**Hand-over after the visit to the farm-machine rental firm**

They want a battery-powered agricultural spraying quadcopter. It goes out with a new user almost every day, is seldom treated gently and is repaired at the depot. We plan 3,000 a year.

- **Spraying:** 10 litres; at least 2 l/min at 3 bar; a 3 m swath from 2 m above the crop; no drip once shut off. Takes ISO 10625 flat-fan tips with a 15 mm flange.
- **Battery:** their existing 44.4 V, 16 Ah packs, 158 x 208 x 88 mm and 4.1 kg, with a QS8 socket in the middle of one long side. One pack must empty a full tank, give 3 minutes' further flying and keep a quarter of its charge.
- **Lift:** with a full tank and a fresh pack, 1.5 times the hovering thrust, for gusts.
- **Handling:** 18 kg at most with pack and no liquid. It travels in a van bay 850 x 850 mm and 650 mm high, and is made ready without tools, in gloves. It flies from a 2 m square mat.
- **In the field:** 75 mm clear under it for stubble, and a filling opening of at least 75 mm for cans.
- **Abuse:** a landing on one foot with three times the full weight needs no repair. Anything that sticks out takes a 50 N knock without bending. After worse, the depot changes the damaged piece with hand tools.
- **Surroundings:** pesticide, liquid fertiliser, sun, dust, 5 to 40 °C, and a garden hose after each hire.
- **Cost:** factory cost under 1,500 euros without battery.

Our shop and partners cover sheet metal, composites, casting, forging, machining, rubber, extrusion, thermoforming, plastics moulding of most kinds, motor winding and circuit boards.

## Design

**What the aircraft must carry**

Dry mass with the pack is budgeted at 16.5 kg, so it takes off at 26.5 kg. I size each rotor for 66 N in hover (4 x 66 = 264 N, or 26.9 kg). Full throttle gives 110 N at 44.4 V and 135 N on a full pack; the structure is sized for 135 N. The landing case is 3 x 26.5 x 9.81 = 780 N on one foot.

**1. Rotors that suit both pack and mat**

The motors stand 1,416 mm apart on the diagonal, 1,001 mm from their neighbours, with 30 x 9 inch propellers.
- Ideal hover power rises as diameter falls. A 24 inch rotor needs 25% more: about 23 A an arm against 18.5 A. That leaves some 30% of the pack after the brief's flight, close to the quarter that must stay; 30 inches leaves over 40%.
- A 36 inch rotor leaves 87 mm between discs and spans 1,916 mm of the 2 m mat.

**2. Getting 1.4 m of arms into a van bay**

The arms fold level, 130 degrees clockwise, about pins 312 mm out. At 90 degrees the pods would still span 1,186 mm. Folding downward fails: each nozzle tip is 484 mm from its hinge (396 along, 279 down), and the hinge is only 480 mm above the ground. The blades fold back over their arms.

**3. A lock that takes up its own wear**

Lift bends the hinge with 135 N x 0.396 m = 53 N·m; I rate it at 60. An over-centre latch is quicker, but wear in it becomes droop at the pod. I use a ribbed sleeve on an M48 x 3 thread, whose cone wedges the fixed half's tongue onto the folding half's nose. Five turns move it 15 mm, clear of the tongue's 14.5 mm. The halves are PA6-GF30; their stress is estimated at 80 MPa against 110 for damp nylon, to be tested. That is a margin of 1.4 where aircraft practice asks 1.5, and heat weakens nylon further, so both halves must be thickened until damp ones hold 1.5 times the rated 60 N·m in full sun at 40 °C. On the next arm a clip catches the folded pod.

**4. A body that the cost aim decides**

A sandwich of carbon plates needs spacers, clamps and a separate enclosure. At 3,000 a year one ribbed PA6-GF30 tub, with 3 mm walls and four arm sockets, replaces them. Its open top is braced by a 2 mm aluminium tray, which also carries the avionics. Two M5 screws tie it to each arm socket, since with only one a missing screw would leave that arm unbraced. An ASA canopy closes it on a sponge gasket.

**5. Arms in two materials**

The fixed stub is an eight-sided aluminium extrusion, 38 mm across flats with a 2 mm wall, so it can't turn in its socket. At its weakest section, the bolt hole 129 mm from the centre, it sees at most 135 N x 0.579 m = 78 N·m, or 42 MPa. The outer arm is a bought 40 x 37 x 320 mm carbon tube: 90 g, where aluminium would weigh 157 g. That helps the 18 kg limit.

**6. Direct drive**

| Per rotor | Needed | Provided |
|---|---|---|
| Hover | 2.2 N·m at 2,900 rpm | 668 W at the shaft, 18.5 A from the pack |
| Full throttle | 5 N·m | 52 A at 0.0955 N·m/A; the controller allows 55 A |
| Speed | 3,800 rpm | 4,440 rpm unloaded (100 rpm/V x 44.4 V) |

No reducer is needed. Lift goes from hub and bell to the shaft's head, the circlip, the lower 6901 bearing, the carrier's shoulder and four M4 screws. The die-cast pod base clamps the tube and cools the speed controller through a thermal pad.

Each 67 g blade pulls with 0.067 x 0.16 x 440² = 2.1 kN at 4,200 rpm. Its 6 mm bolt is held in hub and bridge plate, so two sections share the shear once the plate's 0.1 mm of play is taken up: 37 MPa. The blade's nylon eye sees at most 2,100/(14 x 6.2) = 24 MPa beside its bush, before any notch; its fatigue life when damp and hot must be worked out, then proved by spinning. Disc springs and PTFE washers keep the fold's friction even.

**7. Tank as a tie between the legs**

The blown HDPE tank hangs between splayed 20 x 2.5 mm legs, with the battery on top. With 780 N straight up under one leg:
- the leg bends at its saddle with 780 x sin 20° x 0.291 m = 78 N·m, or 145 MPa; the push along it adds 5, against 276;
- the saddle pulls the tank's lug with 780 x sin 20° x 418/112 = 1.0 kN. I take 1.1 kN, which is 16 MPa on a 14 mm bush in a 5 mm lug.

The pack lies between bent stops under two straps. It lifts 9 mm over the rear stops, which overlap it by 7, and draws out backward.

**8. Spray under the rotors**

A boom between the legs would be only about half a metre wide. One nozzle under each motor gives a 1 m square and uses the downwash. Four 015 tips pass 4 x 0.59 = 2.4 l/min at 3 bar. That is 12 W of hydraulic power from a 60 W diaphragm pump. Spring-loaded valves, opening at 0.7 bar, stop the drip. Each nozzle hangs on a 12 x 1 mm rod in a rubber mount; 50 N at the tip bends it with 9.6 N·m, or 109 MPa.

**9. Leads inside, liquid outside**

Two AWG12 wires and a signal pair run inside each arm, with slack for the fold. The 8 mm hoses are tied underneath, so a leak stays off the wiring. Pump and meter have sealed plug pairs, so the tank comes off without opening the body. The arms have no fuses, since one that blew would drop the aircraft.

**Making**

- **Injection moulded:** body, hinges, sleeves, clips, pod covers, leg sockets, clamps and blades in PA6-GF30; canopy in ASA; tank necks in HDPE; tank caps in PP; nozzle bodies and caps in acetal; tether in TPU. Parting lines set the draft. Most threads are cut afterwards; the filler neck's is moulded.
- **Blow moulded:** tank, with blind pockets for melted-in inserts, so only filler and sump pierce its wall.
- **Die-cast A380:** pod bases, clamp caps, hubs, saddles; seats and close holes are machined.
- **Turned:** bells, stator carriers, lug bushes, shafts (hardened and ground).
- **Sawn:** stubs, legs, skids, rods, mast.
- **Sheet:** tray and battery plate by laser, bridge plates stamped.
- **Soft parts:** seals, rod mounts and lead bushes moulded; gaskets, plugs and pads die-cut; skid sleeves cut from foam tube.
- **Circuit boards:** power board and speed controllers, etched, soldered and lacquered.
- **Bought:** stators, magnet rings, carbon tubes, bearings, pump, flow meter, fittings, avionics, camera, fasteners.

**Assembly and service**

1. Fit the body's inserts, power board and camera.
2. Bolt in the stubs; add seals, fixed hinges and clips.
3. Fit the leg sockets and legs.
4. Dress the tank on the bench, raise it between the legs and clamp it; add the skids.
5. Build and wire each pod, join it to its arm, then hang the arm on its pin.
6. Close the pods with their nozzle rods.
7. Fit mast, aerials, arm hoses, tray, avionics and canopy.
8. Fit the propellers, then the battery.

A bent leg comes off with seven screws (one at its socket, two at the saddle and the four that free the skid below it), once its cable ties and any aerial clip are freed.

**Check against the brief**

| Target | Verdict |
|---|---|
| 10 litres | To be tested by filling; estimated near 11 to the brim |
| 2 l/min at 3 bar, standard tips | Tips fit, with 15 mm flanges in the caps' 16.5 mm bore, and pass 2.4 l/min; whether the 3.5 bar pump holds 3 bar at them, behind hoses and drip valves, is to be tested |
| 3 m swath; no drip | To be tested |
| Pack fits; a quarter left | Charge met by calculation: 4.2 + 3 min at 76 A uses 9.1 of 16 Ah. Fit not shown: the stops stand 209 mm apart for a 208 mm pack, so the tolerance of their bends must be set against measured packs |
| 1.5 times hover thrust | Met by calculation, 135/66 = 2.0; still 1.67 at 44.4 V |
| 18 kg | Not shown: the budget of 16.5 kg is only 8% under. The masses of all pieces, leads and hoses must be added up, and the aircraft weighed |
| Van bay | Met, about 745 x 715 x 567 mm |
| No tools, in gloves | To be tested |
| 2 m mat | Met, discs span 1,763 mm |
| 75 mm ground clearance | Met, 85 mm under the sump elbow and 84 under the two whip aerials on the rear legs, or 78 once the skids' foam has given its 6 mm. The whips are 120 mm long, since 172 mm ones would reach down to 35 mm; their radio range beside a full tank is to be tested |
| 75 mm filling opening | Met, 86 mm in the basket |
| One-foot landing | Missed by calculation, at the tank's lugs. Straight under a leg: leg 150 MPa, lug 16 MPa. The foam feet are centred 67 mm beyond the legs, which can load the nearer leg and its lug up to 179/112 = 1.6 times as much. The leg then sees 240 MPa of its 276; with a 1.5 mm wall it would see 344 and bend. The lug sees 1.1 x 1.6 = 1.8 kN, or 26 MPa, about where HDPE yields. Its bush, its thickness and the plastic outside the bush must be worked out for that load on a tank hot from the sun; then drop-test |
| 50 N knock | To be tested; the rod sees 109 MPa, but its rubber mount, the blades and the aerials are not worked out |
| Hand-tool repair | Met for legs, blades and rods, which are screwed or pressed in; an arm tube is changed together with the hinge half glued to it, and a motor or speed controller, whose leads are soldered, as a wired pod |
| Chemicals, sun, dust, heat, hose | To be tested; the motors are open to air, so windings and boards are lacquered |
| 1,500 euros | Not costed, which must be done before release; served by the moulded body, sawn tubes and four like arms |

**Trade-offs, and what they still need**

- Losing one rotor loses the aircraft. The flight controller must therefore be set to hold it to 6 m/s and to 10 m above the mat, and to fence each flight 30 m inside ground cleared of people; these settings are still to be made. From 10 m it falls for 1.4 s and travels 9 m; a second's overrun at the fence adds 6, and I double the 15 m for wind and the push of the other three rotors.
- It must not fly with any tray screw missing, until one alone is shown to hold its arm: the load on screw, insert and post at 135 N is to be worked out for damp, hot nylon.
- An unlocked arm sags, by an estimated 3 to 4 mm at the pod. A hirer could take off like that, so a switch at each lock sleeve must keep the rotors from starting until it is tight; that adds wiring, and is to be tested on worn locks too, whose sleeves run further on.
- At 26.5 kg it is over the 25 kg line that many authorities draw, so the rental firm must have its authority's permission before it hires one out.

The model that follows doesn't yet have the thicker hinge halves, the stronger lugs or the lock switches. Until it does, those three needs are missed, and they hold up its release.

design.py (build123d, millimetres) builds the pieces and their assembly, and ends with product, the parts list, where each made piece names the folder of its shop programs. Its other words: bodies: what moves as one, the first standing still; joins: how the copies of a body hold; joints: a tree, each at 0 in the pose drawn; stops: copies that meet at the end of a range; order: each copy with the way it comes from, and how far; show: about six seconds of the product at work; slings: cloth or cord fast to two bodies; limbs: a latch, tab or flap that bends as part of its piece; carries: the load of its use; yearly: how many are made in a year; spec: the ratings, loads, sizes and flows of such a product; drives: what moves each axis; tools: tool points with their payload; balances: it walks, flies, swims or balances; harnesses: wires and cables with their ends, holds and runs, cut to length. Part 1 of 4:

FILE: design.py
"""Crop-spraying quadcopter: 10 litres, 1416 mm across the motors, arms and blades that fold. The nose points to -y."""

import functools
import math

from build123d import *


# Axes
ARM_Z = 480  # arm axes above the floor
ARM_ANGLES = (-45, 45, 135, 225)
ROTOR_R = 708
ROTOR_ANGLES = (43, 110, 27, 158)  # the line of each rotor's blades, from +x
ROTOR_HANDS = (-1, 1, -1, 1)  # 1: anticlockwise from above
FOLD_R, FOLD_OFFSET, FOLD = 312, 32, 130  # the pin lies on the clockwise side of the arm
BLADE_PIVOT, BLADE_FOLD = 28, 90
DRAFT, CORE_DRAFT, DIE_DRAFT = 1, 0.55, 2
SHUT_OFF = 4  # the lean of an edge at which the mould's halves shut on each other
CLEAR = {3: 3.4, 4: 4.5, 5: 5.5}  # ISO 273 medium clearance holes
PITCH = {3: 0.5, 4: 0.7, 5: 0.8, 6: 1}

# Body and canopy; heights from the arm axes
BODY_X, BODY_Y, BODY_CORNER = 132, 158, 84
BODY_LOW, BODY_RIM, BODY_WALL = -44, 32, 3
RIM_OUT, RIM_H, GROOVE_W, GROOVE_H = 3, 5, 3, 2.7
FOAM_T, FOAM_FITTED, SEAL_WASHER = 3, 2, 0.5  # closed-cell gaskets are squeezed by 30 to 33%
RIB, RIB_TOP, AISLE = 2.6, BODY_RIM - RIM_H, 24  # cables run in the aisles between the ribs
BODY_FILLET = BODY_WALL / 2  # in the corners of floor, walls, ribs and sockets
KEEL_RIB, KEEL_H, KEEL_REACH = 2, 3, (96, 96, 96, 144)  # the ribs under the floor reach to the right, rear, left and front
SOCKET_IN, SOCKET_RIB, RIB_KNEE, SOCKET_AF = 80, 117.5, 36, 45
TRAY_Z, TRAY_T, TRAY_HALF, TRAY_EAR, TRAY_TAIL, TRAY_WINDOW = 32, 2, 70, 74, 112, 63
TRAY_POST_R, TRAY_POST_TURN, TRAY_POST_D, TRAY_SCREW = 88, 4, 14, 5  # the tray is the body's top plate: through these it braces the arm sockets against the rotors' lift
POWER_Z, POWER_T, POWER_HALF, POWER_CORNER = -34, 2, 58, 22
POWER_SCREWS = [(x, y) for x in (-50, 50) for y in (-26, 26)]
ARM_PLUG_R, ARM_SIGNAL_R, BATTERY_PADS = 33, 54, [(-48, -9), (-48, 9)]
TERMINAL_WASHER_T, TERMINAL_WASHER_FITTED = 1, 1.35  # a conical washer, 1.5 high when free, keeps each battery lug pressed as board and boss settle
GROMMETS, GROMMET_HOLE = [(-110, 0), (110, 0), (0, 125)], 20
CANOPY_SCREWS, CANOPY_POST = [(x, y) for x in (-46, 46) for y in (-132, 132)], 46
POST_D, POST_DRAFT, LEG_BOSS_D, LEG_BOSS_TOP = 17, 2, 10, BODY_LOW + 11.5
CANOPY_HOLE, CANOPY_WELL = 4.1, 8.3  # screws and washers have 1.1 of room: the two mouldings scatter by 0.9 over the holes' diagonal
CANOPY_WALL, CANOPY_EAVE, CANOPY_SHOULDER, CANOPY_CREST = 2.2, 42, 53, 78
ROOF_R, ROOF_CROWN = 400, 9
CANOPY_FILLET = 1  # in the corners of tongue, skirt, bosses and spine
SPINE = [(49, -162), (120, -91), (99, 98), (48, 160)]
SKIRT_EDGE = [(-180, 2), (-157, 2), (-128, 27), (-85, 27), (-75, 20), (75, 20), (85, 27), (180, 27)]  # y, z
CAMERA_W, CAMERA_H, CAMERA_DEEP, CAMERA_Z, CAMERA_SCREW = 92, 27, 25, 12, 18
LAMPS, LENS_D, LENS_T = [(-35, 0), (35, 0)], 16, 3

# Arm; hinge sizes from the butting faces
STUB_AF, STUB_WALL, STUB_IN, STUB_OUT = 38, 2, 83, 308
SOCKET_LAND, SOCKET_PLAY, SOCKET_MOUTH, SOCKET_LEAD = 8, 0.3, 40.8, 4  # the play takes the scatter of extrusion and moulding; the bolts draw roof and floor onto the stub
STUB_BOLTS, HINGE_BOLTS, BOLT_PAD = (100, 129), (-58, -22), 24
SIDE_SCREWS, SIDE_SEAT = (-64, -40), 23.2
SEAL_D, SEAL_L, SEAL_SQUEEZE = 52, 16, 1.8
STUB_PLUG_T, STUB_PLUG_HOLE = 6, (-7.5, 5)
HINGE_D, HINGE_L, HINGE_BORE = 47, 72, 35.6
PIN_D, PIN_MOUTH, LUG_R, LUG_TOP, EAR_HALF, EAR_WEB = 6, 7, 7.5, 20, 14, 9.4
BOX_SIDES, BOX_END, BOX_FLOOR, BOX_CORNER = (3.1, EAR_WEB - 2.9), 5 - FOLD_OFFSET, (-13, -8.5), 1.6  # the pockets in the ear's web
NOSE_R, TONGUE_L, TONGUE_R = (21, 21.3), 24, (25.2, 24.2)
TONGUE_ROOT, CHEEK = 8, (13, 9)  # the tongue's cheeks reach this far past the arm's axis, at root and tip
LOCK_D, LOCK_PITCH, LOCK_END, FOLDING_L, TUBE_BOLT = 48, 3, 68, 82, 75  # threads on mouldings are cut, not moulded
SLEEVE_AT, SLEEVE_L, SLEEVE_R, SLEEVE_RIBS = 10, 40, 27.6, 24
TUBE_D, TUBE_BORE, TUBE_L, TUBE_AT, TUBE_FLAT = 40, 37, 320, 28, 21.6
CLIP_TOP, CLIP_T, CLIP_W, RAIL_FLAT, RAMP_L, RAMP_DROP = -30.2, 3.6, 22, 12, 16, 6.5
LATCH_W, LATCH_T, LATCH_ROOT, LATCH_BEND, BEAD, BARB_H, THUMB_TOP = 10, 2.6, 12, 3.8, 3, 2.7, -8

# Pod; heights from the deck, which lies on the arm's axis
POD_R, POD_DEEP, DECK = 47, 24, 4
CLAMP_END, CLAMP_WALL, CLAMP_GAP, CLAMP_TOP = -104, 3, 1, 7
CLAMP_SCREWS = [(x, y) for x in (-97, -85) for y in (-27.5, 27.5)]
LOCATOR = (-83, 0)  # a screw through the tube's lower wall sets the rotor upright and keeps the pod on
COVER_SCREW_R, COVER_LOW, COVER_WALL, COVER_FLANGE = 40.5, -33, 2, 3
POD_SEAL_R, POD_SEAL_T, POD_SEAL_FITTED = (43.9, 46.3), 1.5, 1
CARRIER_SCREW_R, PILOT_H = 17.5, 1.5
LEAD_HOLE, LEAD_Z, LEAD_D, BUSH_L, BUSH_SQUEEZE = 14, -11.2, 9.8, 5, 0.6
WIRE_D, PAIR_D = 4.6, 2.6  # AWG12 silicone wire, and the throttle's twisted pair
LEAD_WAYS = {"plus": ((2.9, LEAD_Z + 1), WIRE_D), "minus": ((-2.9, LEAD_Z + 1), WIRE_D), "throttle": ((0, LEAD_Z - 3.6), PAIR_D)}
PHASE_WAYS, PHASE_HOLE, PHASE_PAD_X = [(35, 13.5), (37.5, 0), (35, -13.5)], 7, 12
ESC_SCREWS, ESC_T, ESC_GAP, PAD_FREE = [(0, -37), (0, 37)], 1.6, 1.8, 1  # the transistors, 1 mm high, face the deck and squeeze the pad by a fifth
STATOR_D, STATOR_BORE, STATOR_Z, STATOR_H, TEETH, MAGNETS = 81, 44, 8, 20, 36, 40
YOKE_R, TOOTH_W, COIL_R, COIL_END, AIR_GAP = 25, 2.6, (26, 39), 3, 0.5
BELL_D, BELL_TOP, RING_Z, RING_TOP, RING_BORE = 89, 36, 2, 31, 85.6
BELL_NOSE, BELL_BOSS, BELL_ROOM = 15.6, 44, 82
FAN_SLOTS, FAN_W, FAN_R, FAN_TOP = 12, 10, 29, 33.5
SHAFT_D, SHAFT_HEAD, SHAFT_END, BEARING_D, BEARING_RACE, BEARING_W, BEARING_Z = 12, 16, 2, 24, 15.8, 6, (5, 22)  # 6901 bearings
BEARING_SEAT = BEARING_D - 0.01  # M7 in aluminium
CIRCLIP_D, CIRCLIP_SLOT = 11.5, 1.1  # DIN 471 groove
HUB_SCREWS, HUB_W, HUB_H, HUB_EAR = [(x, y) for x in (-9, 9) for y in (-16, 16)], 23, 14, 4  # for a stock shoulder screw
ROOT_D, ROOT_T, ROOT_WEB, ROOT_BUSH, SHIM_T, BRIDGE_T, BRIDGE_L, BRIDGE_W, BLADE_BOLT_L = 24, 8, 6.2, 10, 0.5, 2.5, 92, 22, 16
BRIDGE_HOLE, BOLT_SEAT, DISC_FITTED = PIN_D + 0.1, PIN_D + 0.01, 0.55  # a disc spring is 0.8 high when free
# Span from the pivot, leading edge, trailing edge, blade angle, thickness: a 30 x 9 inch propeller
BLADE = [(10, 11.6, -11.6, 0, 6), (18, 12.6, -13.4, 2, 6), (30, 15, -19.5, 9, 5.9), (46, 18, -28, 17, 5.6), (72, 24, -41, 19, 4.6), (115, 25, -41, 15, 4.2),
         (170, 22, -35, 11, 3.6), (230, 18, -28, 9, 3), (285, 15, -21, 7, 2.4), (325, 11, -15, 6, 2), (345, 8, -11, 6, 1.7), (353, 3, -7, 6, 1.4)]
BLADE_LAND, BLADE_CONING, BLADE_CAMBER = 0.8, 1.6, 0.05  # hover: 66 N and 2.2 N m at 2900 rpm; full throttle: 110 N at 3800 rpm on 44.4 V, 135 N at 4200 on a full battery

# Spray rod and nozzle
MOUNT_D, MOUNT_NECK, MOUNT_LOW = 18, 16, -88
ROD_D, ROD_WALL, ROD_TOP, ROD_L, ROD_BOLT = 12, 1, -55, 170, 9
NOZZLE_Z, NOZZLE_LOW = -237, -30  # the valve's axis under the deck; the outlet's face under that axis
NOZZLE_THREAD, VALVE_THREAD, NOZZLE_PITCH, VALVE_FACE = 18, 22, 1.5, 32
BARB_X, BARB_TOP, BARB_BORE, TIP_FLANGE, CAP_DEEP = 17, 30, 3, 15, 14
PISTON_D, PISTON_T, VALVE_LIFT = 16, 5, 1.5

# Legs
LEG_D, LEG_WALL, LEG_SPLAY, LEG_Y = 20, 2.5, 20, 56
SKID_X, SKID_L, SKID_WALL, FOAM_D, FOAM_WALL, FOAM_L, FOAM_AT = 260, 330, 1.5, 38, 9.2, 75, 4  # the foam gives 6 mm before a tee touches
LEG_FOOT, LEG_L, LEG_BOLT, LEG_SOCKET_L, LEG_FLANGE = 11, 425, 22, 44, 4
LEG_BORE, LEG_MOUTH = LEG_D + 0.25, LEG_D + 2  # for stock tube
LEG_SCREWS = [(x, y) for x in (-10.5, 10.5) for y in (-18, 18)]
SHELL, SPLIT_GAP, EAR_TOP, EAR_Y, BAND_L = 3, 0.4, 5, 18.5, 28  # split clamps
TEE_HALF, TEE_NECK, SADDLE_EAR = 24, 44, 6.5
TAPPING_D, TAPPING_L, TAPPING_BOSS = 3.9, 16, 12

# Tank; heights from its parting line
TANK_Z, TANK_WALL, TANK_EDGE, TANK_TOP = 290, 3, 10, 20
# Height, half width, front, rear, front corner, rear corner; the skin lies TANK_EDGE outside these
TANK_BELLY = [(-122, 56, -120, 45, 26, 15), (-92, 116, -150, 110, 76, 48), (-28, 138, -176, 158, 84, 50), (0, 140, -178, 160, 84, 50), (10, 128, -166, 150, 76, 45)]
TANK_NOSE = [(-139, 24, -149, -94, 4, 4), (-121, 42, -166, -76, 11, 9), (-19, 59, -268, -66, 23, 8), (0, 61, -270, -65, 24, 8), (10, 59, -268, -67, 23, 8)]
FILLER_Y, FILLER_D, FILLER_PITCH, FILLER_TOP, FILLER_CAP_H = -214, 104, 5, 49, 19
RIDGE_H, RIDGE_CREST, RIDGE_FLANK, RIDGE_TURNS, RIDGE_START = 2.3, 1.5, 15, 1.5, 11  # the filler's trapezoidal thread: its flanks overlap by 1.9, and it shuts in two turns
RIDGE_PLAY, FURROW_W, FILLER_RELIEF = 0.4, 2, 5
BLUNT_D, BLUNT_ARC, BLUNT_ENDS = 20, 135, [(203, -16.2), (-42, -7.4)]  # the cap's thread is cut back from these angles and heights, where it would run out thin
BLUNT_R = (FILLER_D - BLUNT_D) / 2 + RIDGE_PLAY + 0.2
SUMP_Y, SUMP_D, SUMP_PITCH, SUMP_LOW = -121, 42, 2, -169
LUG_X, LUG_IN, LUG_W, LUG_EDGE, LUG_HALF = 129, 112, 38, 5, 2.5
LUG_BUSH, LUG_FLANGE, LUG_FLANGE_T = 14, 22, 2  # a hard landing straight under a leg bears on the lug with 1.1 kN, or 16 MPa; through the foam feet it can be 1.8 kN, or 26 MPa, about where HDPE yields, so the lug must still be strengthened
NECK_FLANGE, NECK_THREAD, CAP_RELIEF, SUMP_CAP_DEEP, SUMP_BOSS, VENT_D, TETHER_H = 2, 12, 3.15, 15, 9, 6, 8
INSERT_D, INSERT_POCKET, INSERT_DEEP, INSERT_THREAD, BLOW_PIN = 9, 8.9, 8.5, 7, 9
METER_SCREWS, TEE_X, TEE_EAR, TEE_REACH = [(0, -21), (0, 21)], 112, 12, 22
PUMP_PORT, PUMP_AXIS, PUMP_END, PUMP_L, PORT_AIM = (42, -66), 30, 38, 123, 230
METER_REACH, METER_AXIS, METER_H, FOOT_T = 30, 13, 28, 2.5
HOSE_D, SUCTION_D, ELBOW_AXIS, ELBOW_REACH, TEE_AXIS, SUMP_AIM = 8, 10, 16.5, 27, 9.5, -5
GASKET_T, GASKET_W, FILLER_GASKET_W, CAP_WALL, CAP_LEDGE, NECK_WALL = 2, 3.2, 5, 3, 0.6, 5
BASKET_D, BASKET_H, BASKET_SUNK, SCREEN_D, SCREEN_H, SIEVE_RIM = 88, 45, 3, 29, 40, 1.6
FILLER_GASKET_D = FILLER_D - 3  # squeezed past the cap's thread, which then keeps it
G14_D, G14_PITCH = 13.16, 1.337  # ISO 228 G1/4
PLATE_W, PLATE_L, PLATE_T, PLATE_TAIL, PLATE_RISE = 186, 203, 2, 146, 2
STOP_X, STOP_HEIGHTS, STOP_PLAY, CUSHION = (46, 70), {-1: 18, 1: 11}, 0.5, (148, 22, 2)  # the pack is lifted over the rear stops and drops in behind the front ones
PLATE_SCREWS = [(x, y) for x in (-87, 87) for y in (-88, 88)]
BATTERY, STRAP_Y, STRAP_W, STRAP_T = (158, 208, 88), LEG_Y, 25, 1.5
BATTERY_SOCKET_Z, PLUG_L = 46, 32
PAD_SCREWS = [(x, y) for x in (-35, 35) for y in (-22, 22)]  # the pump's inserts
RADAR_SCREWS = [(x, y) for x in (-26, 26) for y in (-25, 25)]

# Satellite antenna and radio aerials
MAST_R, MAST_D, MAST_WALL, MAST_FOOT, MAST_L, MAST_BAND = 212, 10, 1.5, 23, 50, 16
MAST_SOCKET, MAST_SOCKET_AF, MAST_BOLT = 15, 14.5, 8  # two cross bolts point the compass along the nose
GNSS_D, GNSS_H = 62, 14
AERIAL_Z, AERIAL_L, AERIAL_FOOT = 200, 120, 12
P_CLIP_W, P_CLIP_AXIS, P_CLIP_SCREW, P_CLIP_LEGS = 12, 11.4, 18, 3

# Avionics: place on the tray, size, and each socket's side, place along that side and pins
FRONT, REAR, RIGHT, SOCKET_Z = (0, -1), (0, 1), (1, 0), 7
AVIONICS = {
    "Flight controller": ((0, 0), (46, 73, 18), {"power": (FRONT, 12, 6), "radio": (FRONT, -12, 5), "throttles": (REAR, 0, 6), "flow": (REAR, 15, 3), "bus": (REAR, -15, 4)}),
    "Power module": ((45, 0), (34, 53, 14), {"supply": (RIGHT, 0, 0), "power": (FRONT, -7, 6), "lamps": (FRONT, 8, 2)}),
    "Receiver": ((-45, 0), (38, 52, 14), {"radio": (FRONT, 9, 5), "video": (FRONT, -8, 4), "aerial 1": (REAR, 8, 0), "aerial 2": (REAR, -8, 0)}),
    "CAN hub": ((0, 97), (56, 24, 13), {"bus": (FRONT, -20, 4), "antenna": (RIGHT, 0, 4)}),
}

SUB, CUT = Mode.SUBTRACT, Mode.INTERSECT
SKID_Z = FOAM_D / 2
BODY_FLOOR = BODY_LOW + BODY_WALL
BODY_R = (BODY_X + BODY_Y - BODY_CORNER) / math.sqrt(2)
TUBE_END = FOLD_R + TUBE_AT + TUBE_L - ROTOR_R
STATOR_TOP = STATOR_Z + STATOR_H
DISC_Z = ROOT_T + 2 * SHIM_T + BRIDGE_T + DISC_FITTED  # where the two disc springs meet, above the hub
BOLT_SUNK = BLADE_BOLT_L - DISC_Z - DISC_FITTED
SADDLE_Z = TANK_Z + LUG_HALF + BAND_L / 2


# Outlines


def tan(degrees):
    return math.tan(math.radians(degrees))


def polar(r, degrees):
    return r * math.cos(math.radians(degrees)), r * math.sin(math.radians(degrees))


def diagonals(r):
    return [polar(r, a) for a in ARM_ANGLES]


def leg_x(z):
    return SKID_X - (z - SKID_Z) * tan(LEG_SPLAY)


def oblong(x0, x1, y0, y1):
    return [(x0, y0), (x1, y0), (x1, y1), (x0, y1)]


def both_sides(right):
    return [*right, *[(-x, y) for x, y in reversed(right)]]


def octagon(x, y0, y1, front, rear):
    return both_sides([(x - front, y0), (x, y0 + front), (x, y1 - rear), (x - rear, y1)])


def eight_flats(across):
    return [polar(across / 2 / math.cos(math.pi / 8), 22.5 + 45 * k) for k in range(8)]


def anticlockwise(outline):
    area = sum(a[0] * b[1] - a[1] * b[0] for a, b in zip(outline, [*outline[1:], outline[0]]))
    return list(outline) if area > 0 else list(outline)[::-1]


def inset(outline, by):
    """The outline with every side moved inward."""
    corners, moved = [Vector(p) for p in anticlockwise(outline)], []
    for before, here, after in zip([corners[-1], *corners], corners, [*corners[1:], corners[0]]):
        a, b = (Vector(0, 0, 1).cross(side.normalized()) for side in (here - before, after - here))
        moved.append(tuple(here + (a + b) * (by / (1 + a.dot(b))))[:2])
    return moved


BODY_PLAN = octagon(BODY_X, -BODY_Y, BODY_Y, BODY_CORNER, BODY_CORNER)
ARM_PLANES = [Plane.XY.rotated((0, 0, a)) for a in ARM_ANGLES]


# Features: each sketches on the plane "on" and works on the part that is being built


def sketch(outline, z, corner=0, on=Plane.XY):
    with BuildSketch(on.offset(z)) as flat:
        Polygon(*anticlockwise(outline), align=None)
        if corner:
            fillet(flat.vertices(), corner)
    return flat.sketch


def prism(outline, z0, z1, draft=0, corner=0, on=Plane.XY, mode=Mode.ADD):
    """An extrusion from z0 to z1 that narrows by its draft."""
    if not draft:
        return extrude(sketch(outline, z0, corner, on), z1 - z0, dir=on.z_dir, mode=mode)
    lean = abs(z1 - z0) * tan(draft)
    return loft([sketch(outline, z0, corner, on), sketch(inset(outline, lean), z1, corner and corner - lean, on)], ruled=True, mode=mode)


def tiers(outline, levels, corner=0, on=Plane.XY, mode=Mode.ADD):
    """A faceted loft through (height, inset) of one outline."""
    return loft([sketch(inset(outline, by), z, corner and max(corner - by, 2), on) for z, by in levels], ruled=True, mode=mode)


def turned(profile, on=Plane.XY, mode=Mode.ADD, arc=360):
    """A revolve of (radius, height) corners about the plane's normal."""
    return revolve(sketch(profile, 0, on=Plane(on.origin, on.x_dir, -on.y_dir)), Axis(on.origin, on.z_dir), arc, mode=mode)


def pattern(profile, spots, on=Plane.XY, mode=Mode.ADD):
    """One revolve at each spot."""
    one = turned(profile, mode=Mode.PRIVATE)
    add([on.location * Pos(*spot) * one for spot in spots], mode=mode)


def bosses(spots, d, z0, z1, draft=0, on=Plane.XY, mode=Mode.ADD):
    pattern([(0, z0), (d / 2, z0), (d / 2 - abs(z1 - z0) * tan(draft), z1), (0, z1)], spots, on, mode)


def holes(spots, d, z0, z1, draft=0, on=Plane.XY):
    bosses(spots, d, z0, z1, draft, on, SUB)


def thread_hole(d, pitch, mouth, end, threaded):
    """An inside thread, or the drafted hole that is moulded for it."""
    holes(CENTRE, d if threaded else d - pitch, end, mouth, 0 if threaded else -CORE_DRAFT)


def tapping_bosses(spots):
    """Bosses of a split clamp for thread-forming screws."""
    bosses(spots, 2.2 * TAPPING_D, SPLIT_GAP, TAPPING_BOSS, DRAFT)
    holes(spots, 0.8 * TAPPING_D, SPLIT_GAP, TAPPING_BOSS, CORE_DRAFT)


def bar(a, b, width):
    """The outline of a strip from a to b."""
    a, b = Vector(a), Vector(b)
    side = Vector(0, 0, 1).cross((b - a).normalized()) * (width / 2)
    return [tuple(p)[:2] for p in (a - side, b - side, b + side, a + side)]


def corners(solid, degrees=30, inside=False):
    """The solid's outside edges, or its inside ones."""
    sides = {}
    for face in solid.faces():
        for edge in face.edges():
            sides.setdefault(edge, []).append(face.normal_at(edge @ 0.5))
    return [edge for edge, (one, *other) in sides.items() if other and one.get_angle(*other) > degrees and (one.cross(*other).dot(edge % 0.5) < 0) == inside]


def rounded_cores(cores, radius, mouth):
    """The cores of pockets that open at that height, with all their other edges rounded."""
    return [core.fillet(radius, [edge for edge in corners(core) if abs(edge.center().Z - mouth) > 0.01]) for core in cores.solids()]


CENTRE = [(0, 0)]


# Body and canopy

LEG_INSERTS = [(s * (leg_x(ARM_Z + BODY_LOW) + x), t * LEG_Y + y) for s in (1, -1) for t in (-1, 1) for x, y in LEG_SCREWS]
POCKET_INSERTS = [(x, y) for x, y in LEG_INSERTS if abs(x) - abs(y) < SOCKET_AF / math.sqrt(2)]  # those under an arm socket
WALL_INSERTS = [(x, y) for x, y in LEG_INSERTS if abs(x) + abs(y) > (BODY_R - 12) * math.sqrt(2)]  # those whose boss is joined to the wall
NOSE_WALL = Plane((0, -BODY_Y + (BODY_RIM - RIM_H - CAMERA_Z) * tan(DRAFT), CAMERA_Z), (1, 0, 0), (0, -1, -tan(DRAFT)))
CAMERA_SCREWS, CAMERA_LEAD = [(-CAMERA_SCREW, 0), (CAMERA_SCREW, 0)], 12
TRAY_SPOTS = [polar(TRAY_POST_R, a + s * TRAY_POST_TURN) for a in ARM_ANGLES for s in (-1, 1)]  # two to an arm: either alone holds


def along_arm(arm):
    return Plane(arm.origin, arm.y_dir, arm.x_dir)


def stub_socket(floor, mouth, corner=0):
    """The core of a stub's socket: drafted, with a flared mouth and four straight lands"""
    inward = math.copysign(SOCKET_LEAD, floor - mouth)
    with BuildPart(mode=Mode.PRIVATE) as core:
        prism(eight_flats(STUB_AF + SOCKET_PLAY + 0.2), floor, mouth, -CORE_DRAFT, corner, Plane.YZ)
        for a in range(0, 360, 90):
            prism(bar(polar((STUB_AF + SOCKET_PLAY) / 2, a), polar(STUB_AF, a), SOCKET_LAND), floor, mouth, on=Plane.YZ, mode=SUB)
        prism(eight_flats(SOCKET_MOUTH), mouth, mouth + inward, 20, on=Plane.YZ)
    return core.part


def insert_holes(spots, d, face, way):
    """Seats for heat-set inserts, with room for the screw's tip."""
    pattern([(0, face), ((d + 1) / 2, face), ((d + 1) / 2, face + way * (d + 2.5)), (d / 2 + 0.2, face + way * (d + 2.5)),
             (d / 2 + 0.1, face + way * (d + 5)), (0, face + way * (d + 5))], spots, mode=SUB)


def make_body(drilled=True):
    half, lean = SOCKET_AF / 2, (RIB_TOP - BODY_FLOOR) * tan(DRAFT)
    inner = SOCKET_IN + RIB / 2
    ring, reach, leg = inner * math.sqrt(2) - AISLE, inner - AISLE * math.sqrt(2), (SOCKET_RIB - RIB_KNEE - AISLE * math.sqrt(2)) / 2
    near, bent, beyond = (reach, inner), [(RIB_KNEE + leg, SOCKET_RIB - leg), (RIB_KNEE, SOCKET_RIB)], (reach + BODY_Y, inner + BODY_Y)
    quarter, *cells = ([(x, y) for y, x in both_sides(side)] for side in ([near, beyond], [near, *bent], [*reversed(bent), beyond]))  # the ribs' middle lines round one socket
    with BuildPart() as ribs:
        prism(inset(quarter, -RIB / 2), BODY_LOW, BODY_RIM, CORE_DRAFT)
        for cell in cells:
            prism(inset(cell, RIB / 2), BODY_LOW, BODY_RIM, -CORE_DRAFT, mode=SUB)
        prism(both_sides([(half + 1, BODY_LOW), (half, half * tan(22.5)), (half * tan(22.5), half)]), inner, BODY_R, on=Plane.YZ)
    with BuildPart() as bays:
        tiers(BODY_PLAN, [(BODY_FLOOR, lean + BODY_WALL), (RIB_TOP, BODY_WALL)], 10)
        for arm in ARM_PLANES:
            add(arm.location * ribs.part, mode=SUB)
            prism(bar((ring + RIB, -AISLE), (ring + RIB, AISLE), RIB), BODY_LOW, POWER_Z + 6, DRAFT, on=arm.rotated((0, 0, 45)), mode=SUB)
        holes([spot for spot in LEG_INSERTS if spot not in WALL_INSERTS], LEG_BOSS_D, BODY_LOW, LEG_BOSS_TOP, DRAFT)
        holes(CANOPY_SCREWS, POST_D, BODY_FLOOR, CANOPY_POST, POST_DRAFT)
        holes(POWER_SCREWS, 8.5, BODY_FLOOR, POWER_Z, DRAFT)
        holes(BATTERY_PADS, 12, BODY_FLOOR, POWER_Z, DRAFT)
    with BuildPart() as pocket:  # cores out the underside of an arm socket
        for r0, r1 in ((SOCKET_IN + BODY_WALL, SOCKET_RIB - 1), (SOCKET_RIB + 1, BODY_R - 5)):
            prism(oblong(r0, r1, 2 - half, half - 2), BODY_LOW, 0, DRAFT)
        prism(eight_flats(SOCKET_AF), SOCKET_IN, BODY_R, on=Plane.YZ, mode=SUB)
    with BuildPart() as pockets:
        add([arm.location * pocket.part for arm in ARM_PLANES])
        for x, y in POCKET_INSERTS:
            prism([(x + u, y + v) for u, v in (polar(6.6, a) for a in range(0, 360, 90))], 0, BODY_LOW - 1, CORE_DRAFT, mode=SUB)
    with BuildPart() as wall_bosses:
        bosses(WALL_INSERTS, LEG_BOSS_D, BODY_LOW + 1, LEG_BOSS_TOP, DRAFT)
        for x, y in WALL_INSERTS:
            prism(bar((x, y), (x + math.copysign(4.8, x), y + math.copysign(4.8, y)), LEG_BOSS_D - 0.4), BODY_LOW + 1, LEG_BOSS_TOP, DRAFT)
    with BuildPart() as keel:
        bosses(CENTRE, 7, BODY_LOW, BODY_LOW - KEEL_H, DRAFT)
        for arm, far in zip(ARM_PLANES, KEEL_REACH):
            prism(bar((0, 0), (SOCKET_IN, 0), KEEL_RIB), BODY_LOW, BODY_LOW - KEEL_H, DRAFT, on=arm)
            for a, b in [*[((-1, y), (far, y)) for y in (-AISLE, AISLE)], *[((x, -AISLE), (x, AISLE)) for x in range(2 * AISLE, far, AISLE)]]:
                prism(bar(a, b, KEEL_RIB), BODY_LOW, BODY_LOW - KEEL_H, DRAFT, on=arm.rotated((0, 0, 45)))
    with BuildPart() as groove:
        prism(inset(BODY_PLAN, -GROOVE_W / 2), BODY_RIM, BODY_RIM - GROOVE_H, DRAFT, 10 + GROOVE_W / 2)
        prism(inset(BODY_PLAN, GROOVE_W / 2), BODY_RIM - GROOVE_H, BODY_RIM, DRAFT, 10 - GROOVE_W / 2, mode=SUB)
    with BuildPart() as body:
        tiers(BODY_PLAN, [(BODY_LOW, lean + 1.2), (BODY_FLOOR, lean), (RIB_TOP, 0)], 10)
        tiers(BODY_PLAN, [(RIB_TOP, 0.2 - RIM_OUT), (BODY_RIM, -RIM_OUT)], 10)
        tiers(BODY_PLAN, [(RIB_TOP, BODY_WALL), (BODY_RIM, BODY_WALL - RIM_H * tan(DRAFT))], 10, mode=SUB)
        add(rounded_cores(bays.part, BODY_FILLET, RIB_TOP), mode=SUB)
        add(wall_bosses.part)
        add([*rounded_cores(pockets.part, BODY_FILLET, BODY_LOW), groove.part], mode=SUB)
        add(keel.part)
        bosses(CANOPY_SCREWS, POST_D - 2 * (RIB_TOP - BODY_FLOOR) * tan(POST_DRAFT), RIB_TOP, CANOPY_POST, POST_DRAFT)
        holes(CANOPY_SCREWS, 12.5, BODY_LOW, CANOPY_POST - 10, POST_DRAFT)
        bosses(TRAY_SPOTS, TRAY_POST_D, half - 5, TRAY_Z, DRAFT)
        bosses(BATTERY_PADS, 12, BODY_LOW, BODY_LOW - KEEL_H, DRAFT)
        holes(GROMMETS, GROMMET_HOLE, BODY_LOW, BODY_FLOOR, DRAFT)
        for arm in ARM_PLANES:
            add(arm.location * stub_socket(STUB_IN, BODY_R + 1, BODY_FILLET), mode=SUB)
            prism(eight_flats(STUB_AF - 2 * STUB_WALL), STUB_IN, SOCKET_IN - 1, DRAFT, on=along_arm(arm), mode=SUB)
            holes([(r, 0) for r in STUB_BOLTS], CLEAR[4], half + 1, -half - 1, on=arm)
        insert_holes(CANOPY_SCREWS, 3, CANOPY_POST, -1)
        insert_holes(TRAY_SPOTS, TRAY_SCREW, TRAY_Z, -1)
        insert_holes(POWER_SCREWS, 3, POWER_Z, -1)
        insert_holes(BATTERY_PADS, 5, POWER_Z, -1)
        insert_holes(LEG_INSERTS, 4, BODY_LOW, 1)
        holes(POCKET_INSERTS, 4.95, BODY_LOW, -8, CORE_DRAFT)
        if drilled:
            holes(CAMERA_SCREWS, CLEAR[3], 1, -BODY_WALL - 1, on=NOSE_WALL)
            holes(CENTRE, CAMERA_LEAD, 1, -BODY_WALL - 1, on=NOSE_WALL)
    return body.part


def canopy_form(under):
    """The solid whose surface lies that far under the canopy's outside."""
    skirt = under - RIM_OUT - 0.3 - CANOPY_WALL
    brow = (SPINE[0][0], SPINE[0][1] + under)  # inside, the spine ends short of the tongue's root
    with BuildPart() as form:
        tiers(both_sides([brow, *SPINE[1:]]), [(CANOPY_EAVE - 3, under * 1.15), (CANOPY_CREST + 2, 24 + under * 1.15)])
        with BuildSketch(Plane.XZ):
            with BuildLine():
                arch = ThreePointArc(*[(x * BODY_X, CANOPY_CREST - under - abs(x) * ROOF_CROWN) for x in (-1, 0, 1)])
                Polyline(arch @ 1, (BODY_X, 0), (-BODY_X, 0), arch @ 0)
            roof = make_face()
        axis = Axis((0, 0, CANOPY_CREST - ROOF_R), (1, 0, 0))
        revolve((Plane.XZ * roof).rotate(axis, -40), axis, 80, mode=CUT)
        if under == CANOPY_WALL:
            add(rounded_cores(form.part, CANOPY_FILLET, CANOPY_EAVE - 3), mode=Mode.REPLACE)
        tiers(BODY_PLAN, [(0, skirt - 0.7), (CANOPY_EAVE - under * 0.65, skirt + 0.1), (CANOPY_SHOULDER - under, 20 + under * 0.2)], 10)
        if not under:
            fillet(corners(form.part, 40, inside=True), CANOPY_FILLET)
    return form.part


def canopy_trim():
    """What lies below the canopy's edge and in the camera's notch."""
    with BuildPart() as trim:
        prism([*SKIRT_EDGE, (SKIRT_EDGE[-1][0], -10), (SKIRT_EDGE[0][0], -10)], -BODY_X - 15, BODY_X + 15, on=Plane.YZ)
        prism(both_sides([(CAMERA_W / 2 + 1 + 30 * tan(SHUT_OFF), -10), (CAMERA_W / 2 + 1, 20), (CAMERA_W / 2 - 6, 28)]), BODY_Y - 4, BODY_Y + 15, on=Plane.XZ)
    return trim.part


def make_canopy():
    with BuildPart() as inside:
        prism(inset(BODY_PLAN, -1), CANOPY_SHOULDER, BODY_RIM - 0.6, CORE_DRAFT, 11)  # the tongue that presses the gasket
        prism(inset(BODY_PLAN, 0.75), BODY_RIM - 0.6, CANOPY_SHOULDER, CORE_DRAFT, 9.25, mode=SUB)
        bosses(CANOPY_SCREWS, 12, CANOPY_CREST, CANOPY_POST, DRAFT)
        add(canopy_form(CANOPY_WALL / 2), mode=CUT)
    with BuildPart() as canopy:
        add(canopy_form(0))
        add(canopy_form(CANOPY_WALL), mode=SUB)
        add(inside.part)
        fillet(corners(canopy.part, 50, inside=True), CANOPY_FILLET)
        add(canopy_trim(), mode=SUB)
        holes(CANOPY_SCREWS, CANOPY_WELL, CANOPY_CREST, CANOPY_POST + 2, DRAFT)
        holes(CANOPY_SCREWS, CANOPY_HOLE, CANOPY_POST + 2, CANOPY_POST)
    return canopy.part


GASKET_OUT, GASKET_IN = ((inset(BODY_PLAN, by), 10 - by) for by in (-1.4, 1.4))  # outline and corner radius


def make_canopy_gasket():
    with BuildPart() as gasket:
        prism(GASKET_OUT[0], 0, FOAM_T, corner=GASKET_OUT[1])
        prism(GASKET_IN[0], 0, FOAM_T, corner=GASKET_IN[1], mode=SUB)
    return gasket.part


def make_tray():
    with BuildPart() as tray:
        with BuildSketch() as plate:
            Polygon(*both_sides([(AISLE, -52), (AISLE, -TRAY_EAR), (TRAY_EAR, -TRAY_EAR), (TRAY_EAR, -50), (TRAY_HALF, -46), (TRAY_HALF, 46), (TRAY_EAR, 50), (TRAY_EAR, TRAY_EAR),
                                 (34, TRAY_HALF + 12), (34, TRAY_TAIL)]), align=None)
            with Locations((0, TRAY_WINDOW)):
                Rectangle(36, 28, mode=SUB)  # leads come up here
            fillet(plate.vertices(), 5)
            with Locations(TRAY_SPOTS):
                Circle(CLEAR[TRAY_SCREW] / 2, mode=SUB)
        extrude(amount=TRAY_T)
    return tray.part


POWER_PLAN = octagon(POWER_HALF, -POWER_HALF, POWER_HALF, POWER_CORNER, POWER_CORNER)


def make_power_board():
    with BuildPart() as board:
        prism(POWER_PLAN, 0, POWER_T)
        holes(POWER_SCREWS, 3.2, 0, POWER_T)
        holes(BATTERY_PADS, 5.3, 0, POWER_T)
    return board.part


# Arm: along x

STUB_HOLES = [*STUB_BOLTS, *[FOLD_R + x for x in HINGE_BOLTS]]
PIN = (0, -FOLD_OFFSET)
HINGE_SIDES = [Plane((0, s * SIDE_SEAT, 0), (1, 0, 0), (0, s, 0)) for s in (-1, 1)]


def make_stub():
    with BuildPart() as stub:
        prism(eight_flats(STUB_AF), STUB_IN, STUB_OUT, on=Plane.YZ)
        prism(eight_flats(STUB_AF - 2 * STUB_WALL), STUB_IN, STUB_OUT, on=Plane.YZ, mode=SUB)
        with Locations([(r, 0) for r in STUB_HOLES]):
            Hole(4.1 / 2)
        holes([(FOLD_R + x, 0) for x in SIDE_SCREWS], 3, -STUB_AF, STUB_AF, on=Plane.XZ)
    return stub.part


PLUG_AF = STUB_AF - 2 * STUB_WALL + 1
PLUG_SLIT = [(x, STUB_PLUG_HOLE[1] + y) for x, y in ((-PLUG_AF / 2, 0.5), (STUB_PLUG_HOLE[0], 0.5), (STUB_PLUG_HOLE[0], -0.5), (-PLUG_AF / 2, -0.5))]
STUB_PLUG = [*eight_flats(PLUG_AF)[:4], *PLUG_SLIT, *eight_flats(PLUG_AF)[4:]]


def make_stub_plug():  # slit, to go round the arm's lead once that is through; the stub squeezes it shut
    with BuildPart() as plug:
        prism(STUB_PLUG, 0, STUB_PLUG_T)
        holes([STUB_PLUG_HOLE], LEAD_D, 0, STUB_PLUG_T)
    return plug.part


def make_root_seal():
    with BuildPart() as seal:
        turned([(0, 0), (SEAL_D / 2, 0), (SEAL_D / 2 - 0.3, SEAL_L - 3), (SEAL_D / 2 - 3, SEAL_L), (0, SEAL_L)])
        holes([polar(SEAL_D / 2 + 0.4, a) for a in range(5, 360, 15)], 3, SEAL_L, 2, DRAFT)
        prism(eight_flats(STUB_AF - SEAL_SQUEEZE), 0, SEAL_L, mode=SUB)  # stretched on the stub
    return seal.part


def pin_hole(reamed, half):
    if reamed:
        holes([PIN], PIN_D + 0.03, -half, half)
        holes([PIN], PIN_MOUTH, half, half - 1, 45)
    else:
        for s in (-1, 1):
            holes([PIN], PIN_D - 0.5, s * half, 0, DRAFT)


def make_fixed_hinge(reamed=True):
    stop, tip = STUB_OUT - FOLD_R, TONGUE_L + 0.5
    nest = [(NOSE_R[0] + 0.05, 0), (NOSE_R[1] + 0.05, tip)]
    with BuildPart() as tongue:  # the sleeve wedges it; its cheeks reach over and under the nose and take the rotor's lift
        turned([(0, -TONGUE_ROOT), (HINGE_D / 2 - 0.5, -TONGUE_ROOT), (TONGUE_R[0], -2), (TONGUE_R[0], SLEEVE_AT), (TONGUE_R[1], TONGUE_L), nest[1], (0, tip)], Plane.YZ)
        for s in (-1, 1):
            prism([(-TONGUE_ROOT, -CHEEK[0]), (tip, -CHEEK[1]), (tip, -HINGE_D), (-TONGUE_ROOT, -HINGE_D)], 0, s * HINGE_D, -DRAFT, mode=SUB)
        turned([(0, 0), *nest, (0, tip)], Plane.YZ.rotated((-90, 0, 0)), SUB, 180)
        prism(both_sides(nest), 0, -HINGE_D, on=Plane.ZX, mode=SUB)  # the nose swings in from the pin's side
    with BuildPart() as hinge:
        turned([(0, -HINGE_L), (HINGE_D / 2 - 0.4, -HINGE_L), (HINGE_D / 2, 0.4 - HINGE_L), (HINGE_D / 2, 0), (0, 0)], Plane.YZ)
        add(tongue.part)
        for s in (-1, 1):
            prism([(-30, -10), (-0.2, -10), (-0.2, -FOLD_OFFSET), (-5, -FOLD_OFFSET - 5), (-30, -19)], s * EAR_HALF, s * (EAR_HALF + 4), DRAFT)
            prism(bar((-2.4, -FOLD_OFFSET), (-2.4, -10), 3.6), s * (EAR_HALF + 1), s * (LUG_TOP - 0.5), DRAFT)
            bosses([PIN], 2 * LUG_R, s * EAR_HALF, s * LUG_TOP, DRAFT)
            bosses([(x, 0) for x in HINGE_BOLTS], 11, s * STUB_AF / 2, s * BOLT_PAD, 5)
        add(stub_socket(stop, -HINGE_L), mode=SUB)
        holes(CENTRE, HINGE_BORE, 0, stop, 10, Plane.YZ)
        holes([(x, 0) for x in HINGE_BOLTS], CLEAR[4], -BOLT_PAD, BOLT_PAD)
        pin_hole(reamed, LUG_TOP)
        for side in HINGE_SIDES if reamed else ():  # ISO 10642 M3
            pattern([(0, -6), (CLEAR[3] / 2, -6), (CLEAR[3] / 2, -1.66), (4.36, 1), (0, 1)], [(x, 0) for x in SIDE_SCREWS], side, SUB)
    return hinge.part


def make_folding_hinge(reamed=True):
    tail, step, ear = LOCK_D / 2 - 1.9, TONGUE_L + 0.8, EAR_HALF - 0.1
    with BuildPart() as hinge:
        turned([(0, 0), (NOSE_R[0], 0), (NOSE_R[1], step), (LOCK_D / 2 - 1, step), (LOCK_D / 2, step + 1), (LOCK_D / 2, LOCK_END - 2), (tail, LOCK_END),
                (tail, FOLDING_L), (0, FOLDING_L)], Plane.YZ)
        for s in (-1, 1):
            pattern([(0, 0), (LUG_R, 0), (LUG_R - 0.25, s * (ear - 0.8)), (LUG_R - 1.05, s * ear), (0, s * ear)], [PIN])
            prism([(0.2, -FOLD_OFFSET), (6, -FOLD_OFFSET - 2.5), (EAR_WEB, 5 - FOLD_OFFSET), (EAR_WEB, -14), (0.2, -14)], 0, s * ear, DRAFT)
            prism(oblong(0.5, EAR_WEB - 0.3, LUG_R + 1 - FOLD_OFFSET, -3), 0, s * (LUG_TOP + 0.5), DRAFT)  # a gusset carries the unlocked arm's weight round the nose
        with BuildPart(mode=SUB) as pockets:  # core web and gusset to a box; its floor lies low, where the rotor's lift makes the pin pull
            for s, end, floor in ((1, BOX_END, 0), (-1, -NOSE_R[0], BOX_FLOOR[0])):
                prism(oblong(*BOX_SIDES, end, -10), s * (LUG_TOP + 0.5), floor, CORE_DRAFT, BOX_CORNER)
            prism(oblong(*BOX_SIDES, BOX_END, -NOSE_R[1] - 0.2), LUG_TOP + 0.5, BOX_FLOOR[1], CORE_DRAFT, BOX_CORNER)
            holes(CENTRE, 2 * NOSE_R[1] + 0.4, 0, EAR_WEB, on=Plane.YZ)
        holes(CENTRE, HINGE_BORE, 0, TUBE_AT, CORE_DRAFT, Plane.YZ)
        holes(CENTRE, TUBE_D + 0.06, TUBE_AT, FOLDING_L, -CORE_DRAFT, Plane.YZ)  # the draft is the glue's room
        pin_hole(reamed, EAR_HALF)
        for s in (-1, 1):
            holes([(TUBE_BOLT, 0)], 10, s * (tail + 1), s * TUBE_FLAT, 5)
        holes([(TUBE_BOLT, 0)], 3.1, -tail, tail)
    return hinge.part


def make_lock_sleeve(threaded=True):
    cone = TONGUE_L - SLEEVE_AT
    with BuildPart() as sleeve:
        turned([(TONGUE_R[0], 0), (SLEEVE_R, 0), (SLEEVE_R - 0.6, SLEEVE_L - 4), (SLEEVE_R - 1.6, SLEEVE_L), (0, SLEEVE_L), (0, cone + 3),
                (TONGUE_R[1] - 0.1, cone + 3), (TONGUE_R[1], cone)])
        thread_hole(LOCK_D, LOCK_PITCH, cone + 3, SLEEVE_L, threaded)
        rib = prism(oblong(SLEEVE_R - 1.6, SLEEVE_R + 0.9, -1.6, 1.6), 0, SLEEVE_L - 7, DRAFT, mode=Mode.PRIVATE)
        with PolarLocations(0, SLEEVE_RIBS):
            add(rib)
    return sleeve.part


# Where the pod of the next arm anticlockwise comes to lie when it is folded, from this arm's hinge
STOWED = tuple((Pos(-FOLD_R, 0) * Rot(0, 0, 90) * Pos(FOLD_R, -FOLD_OFFSET) * Rot(0, 0, -FOLD) * Pos(ROTOR_R - FOLD_R, FOLD_OFFSET)).position)[:2]
JAW = Plane((HINGE_BOLTS[1], 0), Vector(STOWED) - Vector(HINGE_BOLTS[1], 0), (0, 0, 1))
JAW_REACH = (Vector(STOWED) - JAW.origin).length - POD_R
CLIP_FEET = [tuple(JAW.to_local_coords(Vector(x, 0)))[:2] for x in HINGE_BOLTS]
NUT_WELL, NUT_SEAT = 14, -BOLT_PAD - 4.4  # room for a 7 mm socket
BARB_CORE, THUMB = (JAW_REACH + 6, 0), oblong(JAW_REACH - 16, JAW_REACH - 6, 0.1 - LATCH_W / 2, LATCH_W / 2 - 0.1)
CLIP_LOW, RAMP_TIP = CLIP_TOP - CLIP_T, JAW_REACH + RAIL_FLAT + RAMP_L
CLIP_SOLE = [(JAW_REACH + RAIL_FLAT + 3, CLIP_LOW), (RAMP_TIP, CLIP_TOP - RAMP_DROP - 1.6)]


def make_stowage_clip():
    low, bead, half, under_hinge, pod = CLIP_LOW, POD_R - 2.7, CLIP_W / 2, -BOLT_PAD - 0.3, [(JAW_REACH + POD_R, 0)]
    tip, crest = JAW_REACH + RAIL_FLAT + 2, CLIP_TOP + BARB_H
    with BuildPart() as barb:  # square behind and curved to the cover's bead, so that it holds without friction
        prism([(JAW_REACH, low), (tip, low), (tip, low + 1.4), (JAW_REACH + 5, crest), (JAW_REACH, crest)], -LATCH_W, LATCH_W, on=Plane.XZ)
        prism(oblong(0, tip + 1, -LATCH_W / 2, LATCH_W / 2), low, crest, DRAFT, mode=CUT)
        bosses(pod, 2 * bead, low, crest, CORE_DRAFT, mode=CUT)
    with BuildPart() as clip:
        for s in (-1, 1):  # two horns: their ramps lift a drooping pod, their rails carry it and their ends stop it
            prism(oblong(1, RAMP_TIP + 1, s * (LATCH_W / 2 + 1.3), s * (half - 0.3)), CLIP_SOLE[1][1], -15, DRAFT)
        prism([(0, low), *CLIP_SOLE, (RAMP_TIP, CLIP_TOP - RAMP_DROP), (JAW_REACH + RAIL_FLAT, CLIP_TOP), (JAW_REACH + 3, CLIP_TOP), (JAW_REACH + 3, -14), (54, -14),
               (28, under_hinge), (0, under_hinge)], -CLIP_W, CLIP_W, on=Plane.XZ, mode=CUT)
        holes(pod, 2 * POD_R, 0, CLIP_TOP, 1.5)
        prism(bar(*CLIP_FEET, 12), low, CLIP_TOP, DRAFT)
        prism(oblong(0, LATCH_ROOT, 1 - half, half - 1), low, CLIP_TOP, DRAFT)
        prism(oblong(0, JAW_REACH + 5, -LATCH_W / 2, LATCH_W / 2), low, low + LATCH_T, DRAFT)
        add(barb.part)
        prism(THUMB, low + 1, THUMB_TOP, DRAFT, 2)  # a thumb presses here with about 15 N to free the arm
        prism(inset(THUMB, 2), low, THUMB_TOP - 2, DRAFT, 1, mode=SUB)
        bosses(CLIP_FEET, CLIP_W, low, -BOLT_PAD, DRAFT)
        holes([BARB_CORE], 3.2, low, CLIP_TOP - 0.5, DRAFT)
        holes(CLIP_FEET, NUT_WELL, low, NUT_SEAT, DRAFT)
        holes(CLIP_FEET, CLEAR[4], low, -BOLT_PAD)
    return clip.part


MAST_CROSSES = [Plane((0, 0, z), (0, 0, 1), polar(1, a)) for z, a in ((MAST_BOLT, 90), (MAST_L - MAST_BOLT, -ARM_ANGLES[0]))]  # across the arm, and across the line of flight
MAST_SCREWS = [(0, s * (STUB_AF / 2 + 10)) for s in (-1, 1)]


def mast_arch(across):
    """The upper half of an octagon whose upright sides lean."""
    side, top = eight_flats(across)[:2]
    return both_sides([(side[0] + side[1] * tan(SHUT_OFF), 0), side, top])


def mast_bore(floor, way):
    r, mouth = MAST_D / 2 + 0.04, floor + way * MAST_SOCKET
    turned([(0, floor), (r, floor), (r + MAST_SOCKET * tan(CORE_DRAFT), mouth - way * 0.5), (r + 0.6, mouth), (0, mouth)], mode=SUB)


def make_mast_clamp(with_foot=False, drilled=False):
    half = STUB_AF / 2
    with BuildPart() as clamp:
        prism(mast_arch(STUB_AF + 2 * SHELL), -MAST_BAND, MAST_BAND, on=Plane.YZ)
        prism(oblong(-MAST_BAND / 2, MAST_BAND / 2, -STUB_AF, STUB_AF), SPLIT_GAP, STUB_AF, DRAFT, mode=CUT)
        prism(oblong(-6, 6, -half - 16, half + 16), SPLIT_GAP, EAR_TOP, DRAFT, 4)
        if with_foot:
            tapping_bosses(MAST_SCREWS)
            prism(eight_flats(MAST_SOCKET_AF + 2 * (MAST_FOOT + MAST_BOLT - half) * tan(CORE_DRAFT)), half, MAST_FOOT + MAST_SOCKET, CORE_DRAFT)
            mast_bore(MAST_FOOT, 1)
            if drilled:
                holes([(MAST_FOOT, 0)], 3.1, -MAST_D, MAST_D, on=MAST_CROSSES[0])
        else:
            holes(MAST_SCREWS, CLEAR[4], 0, EAR_TOP)
        prism(mast_arch(STUB_AF), -MAST_BAND, MAST_BAND, on=Plane.YZ, mode=SUB)
    return clamp.part

def make_mast_foot(drilled=True):
    return make_mast_clamp(True, drilled)


def make_mast():
    with BuildPart() as mast:
        add(tube(MAST_D, MAST_WALL, MAST_L))
        for cross in MAST_CROSSES:
            holes(CENTRE, 3.1, -MAST_D, MAST_D, on=cross)
    return mast.part


# Legs

LEG_SEAT = (ARM_Z + BODY_LOW - SKID_Z) / math.cos(math.radians(LEG_SPLAY)) - LEG_FOOT - LEG_L  # from the body's floor down to the leg's end
LEG_FLOOR = Plane.XY.rotated((0, LEG_SPLAY, 0))  # the body's floor, seen from a leg that runs along z
LEG_AXIS = Plane.XY.rotated((0, -LEG_SPLAY, 0))
TEE_SCREWS = [(s * EAR_Y, EAR_Y) for s in (-1, 1)]
BAND_SCREWS = [(0, s * EAR_Y) for s in (-1, 1)]


def tube(d, wall, length):
    with BuildPart() as piece:
        with BuildSketch():
            Circle(d / 2)
            Circle(d / 2 - wall, mode=SUB)
        extrude(amount=length)
    return piece.part


def make_leg():
    with BuildPart() as leg:
        add(tube(LEG_D, LEG_WALL, LEG_L))
        holes([(0, LEG_L - LEG_BOLT)], 4.1, -LEG_D, LEG_D, on=Plane.XZ)
    return leg.part


def make_skid():
    return tube(LEG_D, SKID_WALL, SKID_L)


def make_skid_sleeve():
    return tube(FOAM_D, FOAM_WALL, FOAM_L)


LEG_PAD = LEG_D / 2 + SHELL + 1
LEG_BOLT_FLAT = LEG_PAD - (LEG_SEAT + LEG_BOLT) * tan(CORE_DRAFT)


def make_leg_socket(drilled=True):
    (x0, y0), (x1, y1) = LEG_SCREWS[0], LEG_SCREWS[-1]
    with BuildPart() as socket:
        bosses(CENTRE, LEG_D + 2 * SHELL + 1, 8, -LEG_SOCKET_L, CORE_DRAFT)
        prism(oblong(-4.5, 4.5, -LEG_PAD, LEG_PAD), 0, -LEG_SEAT - LEG_BOLT - 6, CORE_DRAFT)
        with BuildPart() as flange:
            prism(oblong(x0 - 7, x1 + 7, y0 - 6, y1 + 6), 12, -16, DRAFT, 5)
            split(bisect_by=LEG_FLOOR.offset(-LEG_FLANGE), keep=Keep.TOP)
        split(bisect_by=LEG_FLOOR, keep=Keep.BOTTOM)
        holes(CENTRE, LEG_D - 3, 10, -LEG_SEAT, DRAFT)
        if drilled:
            turned([(0, -LEG_SOCKET_L), (LEG_BORE / 2, -LEG_SOCKET_L), (LEG_BORE / 2, -LEG_SEAT), (0, 0.3 * LEG_BORE - LEG_SEAT)], mode=SUB)
            holes(CENTRE, LEG_MOUTH, -LEG_SOCKET_L, 2 - LEG_SOCKET_L, 45)
            holes(LEG_SCREWS, CLEAR[4], 0, -LEG_FLANGE, on=LEG_FLOOR)
            holes([(0, -LEG_SEAT - LEG_BOLT)], 4.1, -LEG_D, LEG_D, on=Plane.XZ)
        else:
            holes(CENTRE, LEG_D - 0.3, -LEG_SOCKET_L, -LEG_SEAT, CORE_DRAFT)
    return socket.part


def barrel(start, end, on):
    """The outside of a split clamp round a leg or skid; its ends lean for draft."""
    turned([(0, start), (LEG_D / 2 - 1, start), (LEG_D / 2 + SHELL, start + 1), (LEG_D / 2 + SHELL, end - 1), (LEG_D / 2 - 1, end), (0, end)], on)


def make_tee_half():
    with BuildPart() as tee:
        barrel(-TEE_HALF, TEE_HALF, Plane.YZ)
        turned([(0, 0), (LEG_D / 2 + SHELL - 0.2, 0), (LEG_D / 2 + SHELL - 0.2, TEE_NECK - 1), (LEG_D / 2 - 1, TEE_NECK), (0, TEE_NECK)], Plane.ZX)
        split(bisect_by=Plane.XY.offset(SPLIT_GAP), keep=Keep.TOP)
        prism(both_sides([(TEE_HALF - 2, 0), (TEE_HALF, EAR_Y + 4), (LEG_D / 2, TEE_NECK - 6)]), SPLIT_GAP, EAR_TOP, DRAFT, 4)
        holes(CENTRE, LEG_D, -TEE_NECK, TEE_NECK, on=Plane.YZ)
        turned([(0, 0), (LEG_D / 2 - 1, 0), (LEG_D / 2 - 1, LEG_FOOT - 0.3), (LEG_D / 2, LEG_FOOT), (LEG_D / 2, TEE_NECK), (0, TEE_NECK)], Plane.ZX, SUB)
        holes(TEE_SCREWS[:1], CLEAR[4], 0, EAR_TOP)
        tapping_bosses(TEE_SCREWS[1:])
    return tee.part


def make_saddle_cap():
    with BuildPart() as cap:
        barrel(-BAND_L / 2, BAND_L / 2, Plane.YZ)
        split(bisect_by=Plane.XY.offset(SPLIT_GAP), keep=Keep.TOP)
        prism(oblong(-9, 9, -EAR_Y - 6, EAR_Y + 6), SPLIT_GAP, EAR_TOP, DRAFT, 5)
        holes(CENTRE, LEG_D, -BAND_L, BAND_L, on=Plane.YZ)
        holes(BAND_SCREWS, CLEAR[4], 0, EAR_TOP)
    return cap.part


SADDLE_FACE = Plane((0, 0, 0), LEG_AXIS.z_dir, -LEG_AXIS.x_dir)  # the split, facing the tank
SADDLE_BOLT, SADDLE_TAB = (LUG_X - leg_x(SADDLE_Z), 0), 4


def make_tank_saddle(drilled=True):
    low, toe = -BAND_L / 2, SADDLE_BOLT[0] - LUG_FLANGE / 2
    with BuildPart() as saddle:
        barrel(-BAND_L, BAND_L, LEG_AXIS)
        prism(oblong(-BAND_L, BAND_L, -BAND_L, BAND_L), 0, SADDLE_EAR, on=SADDLE_FACE)
        prism(oblong(-12, 12, low - 1, low + SADDLE_TAB + 0.3), 0, toe, CORE_DRAFT, on=Plane.YZ)
        with BuildPart() as gussets:
            for y in (-9.5, 9.5):
                prism(oblong(y - 1.6, y + 1.6, low, -low), 0, toe, CORE_DRAFT, on=Plane.YZ)
            split(bisect_by=Plane((toe + 2, 0, low + SADDLE_TAB), z_dir=(-0.6, 0, 1)), keep=Keep.BOTTOM)
        prism(oblong(-EAR_Y - 6, EAR_Y + 6, low - 0.1, -low), 8, toe, CORE_DRAFT, 4, Plane.YZ, CUT)
        split(bisect_by=SADDLE_FACE.offset(SPLIT_GAP), keep=Keep.TOP)
        holes(CENTRE, LEG_D, -BAND_L, BAND_L, on=LEG_AXIS)
        if drilled:
            holes(BAND_SCREWS, 4, 0, SADDLE_EAR, on=SADDLE_FACE)
            holes([SADDLE_BOLT], CLEAR[5], low - 1, 0)
    return saddle.part


# Pod and motor: the arm comes in from -x


def clamp_barrel(keep):
    """Half of the barrel round the arm tube."""
    with BuildPart() as half:
        turned([(0, CLAMP_END - 0.5), (TUBE_D / 2 - 1, CLAMP_END - 0.5), (TUBE_D / 2 + CLAMP_WALL, CLAMP_END + 0.5), (TUBE_D / 2 + CLAMP_WALL, -30), (0, -30)], Plane.YZ)
        split(bisect_by=Plane.XY.offset(CLAMP_GAP if keep == Keep.TOP else 0), keep=keep)
    return half.part


def tube_seat():
    turned([(0, CLAMP_END - 2), (TUBE_D / 2, CLAMP_END - 2), (TUBE_D / 2, TUBE_END), (0, TUBE_END + 1)], Plane.YZ, SUB)


SEAT_D, CLAMP_BOSS, COVER_THREAD, ESC_THREAD, ESC_Z = STATOR_BORE + 6, 10, 10, 5.4, -DECK - ESC_GAP
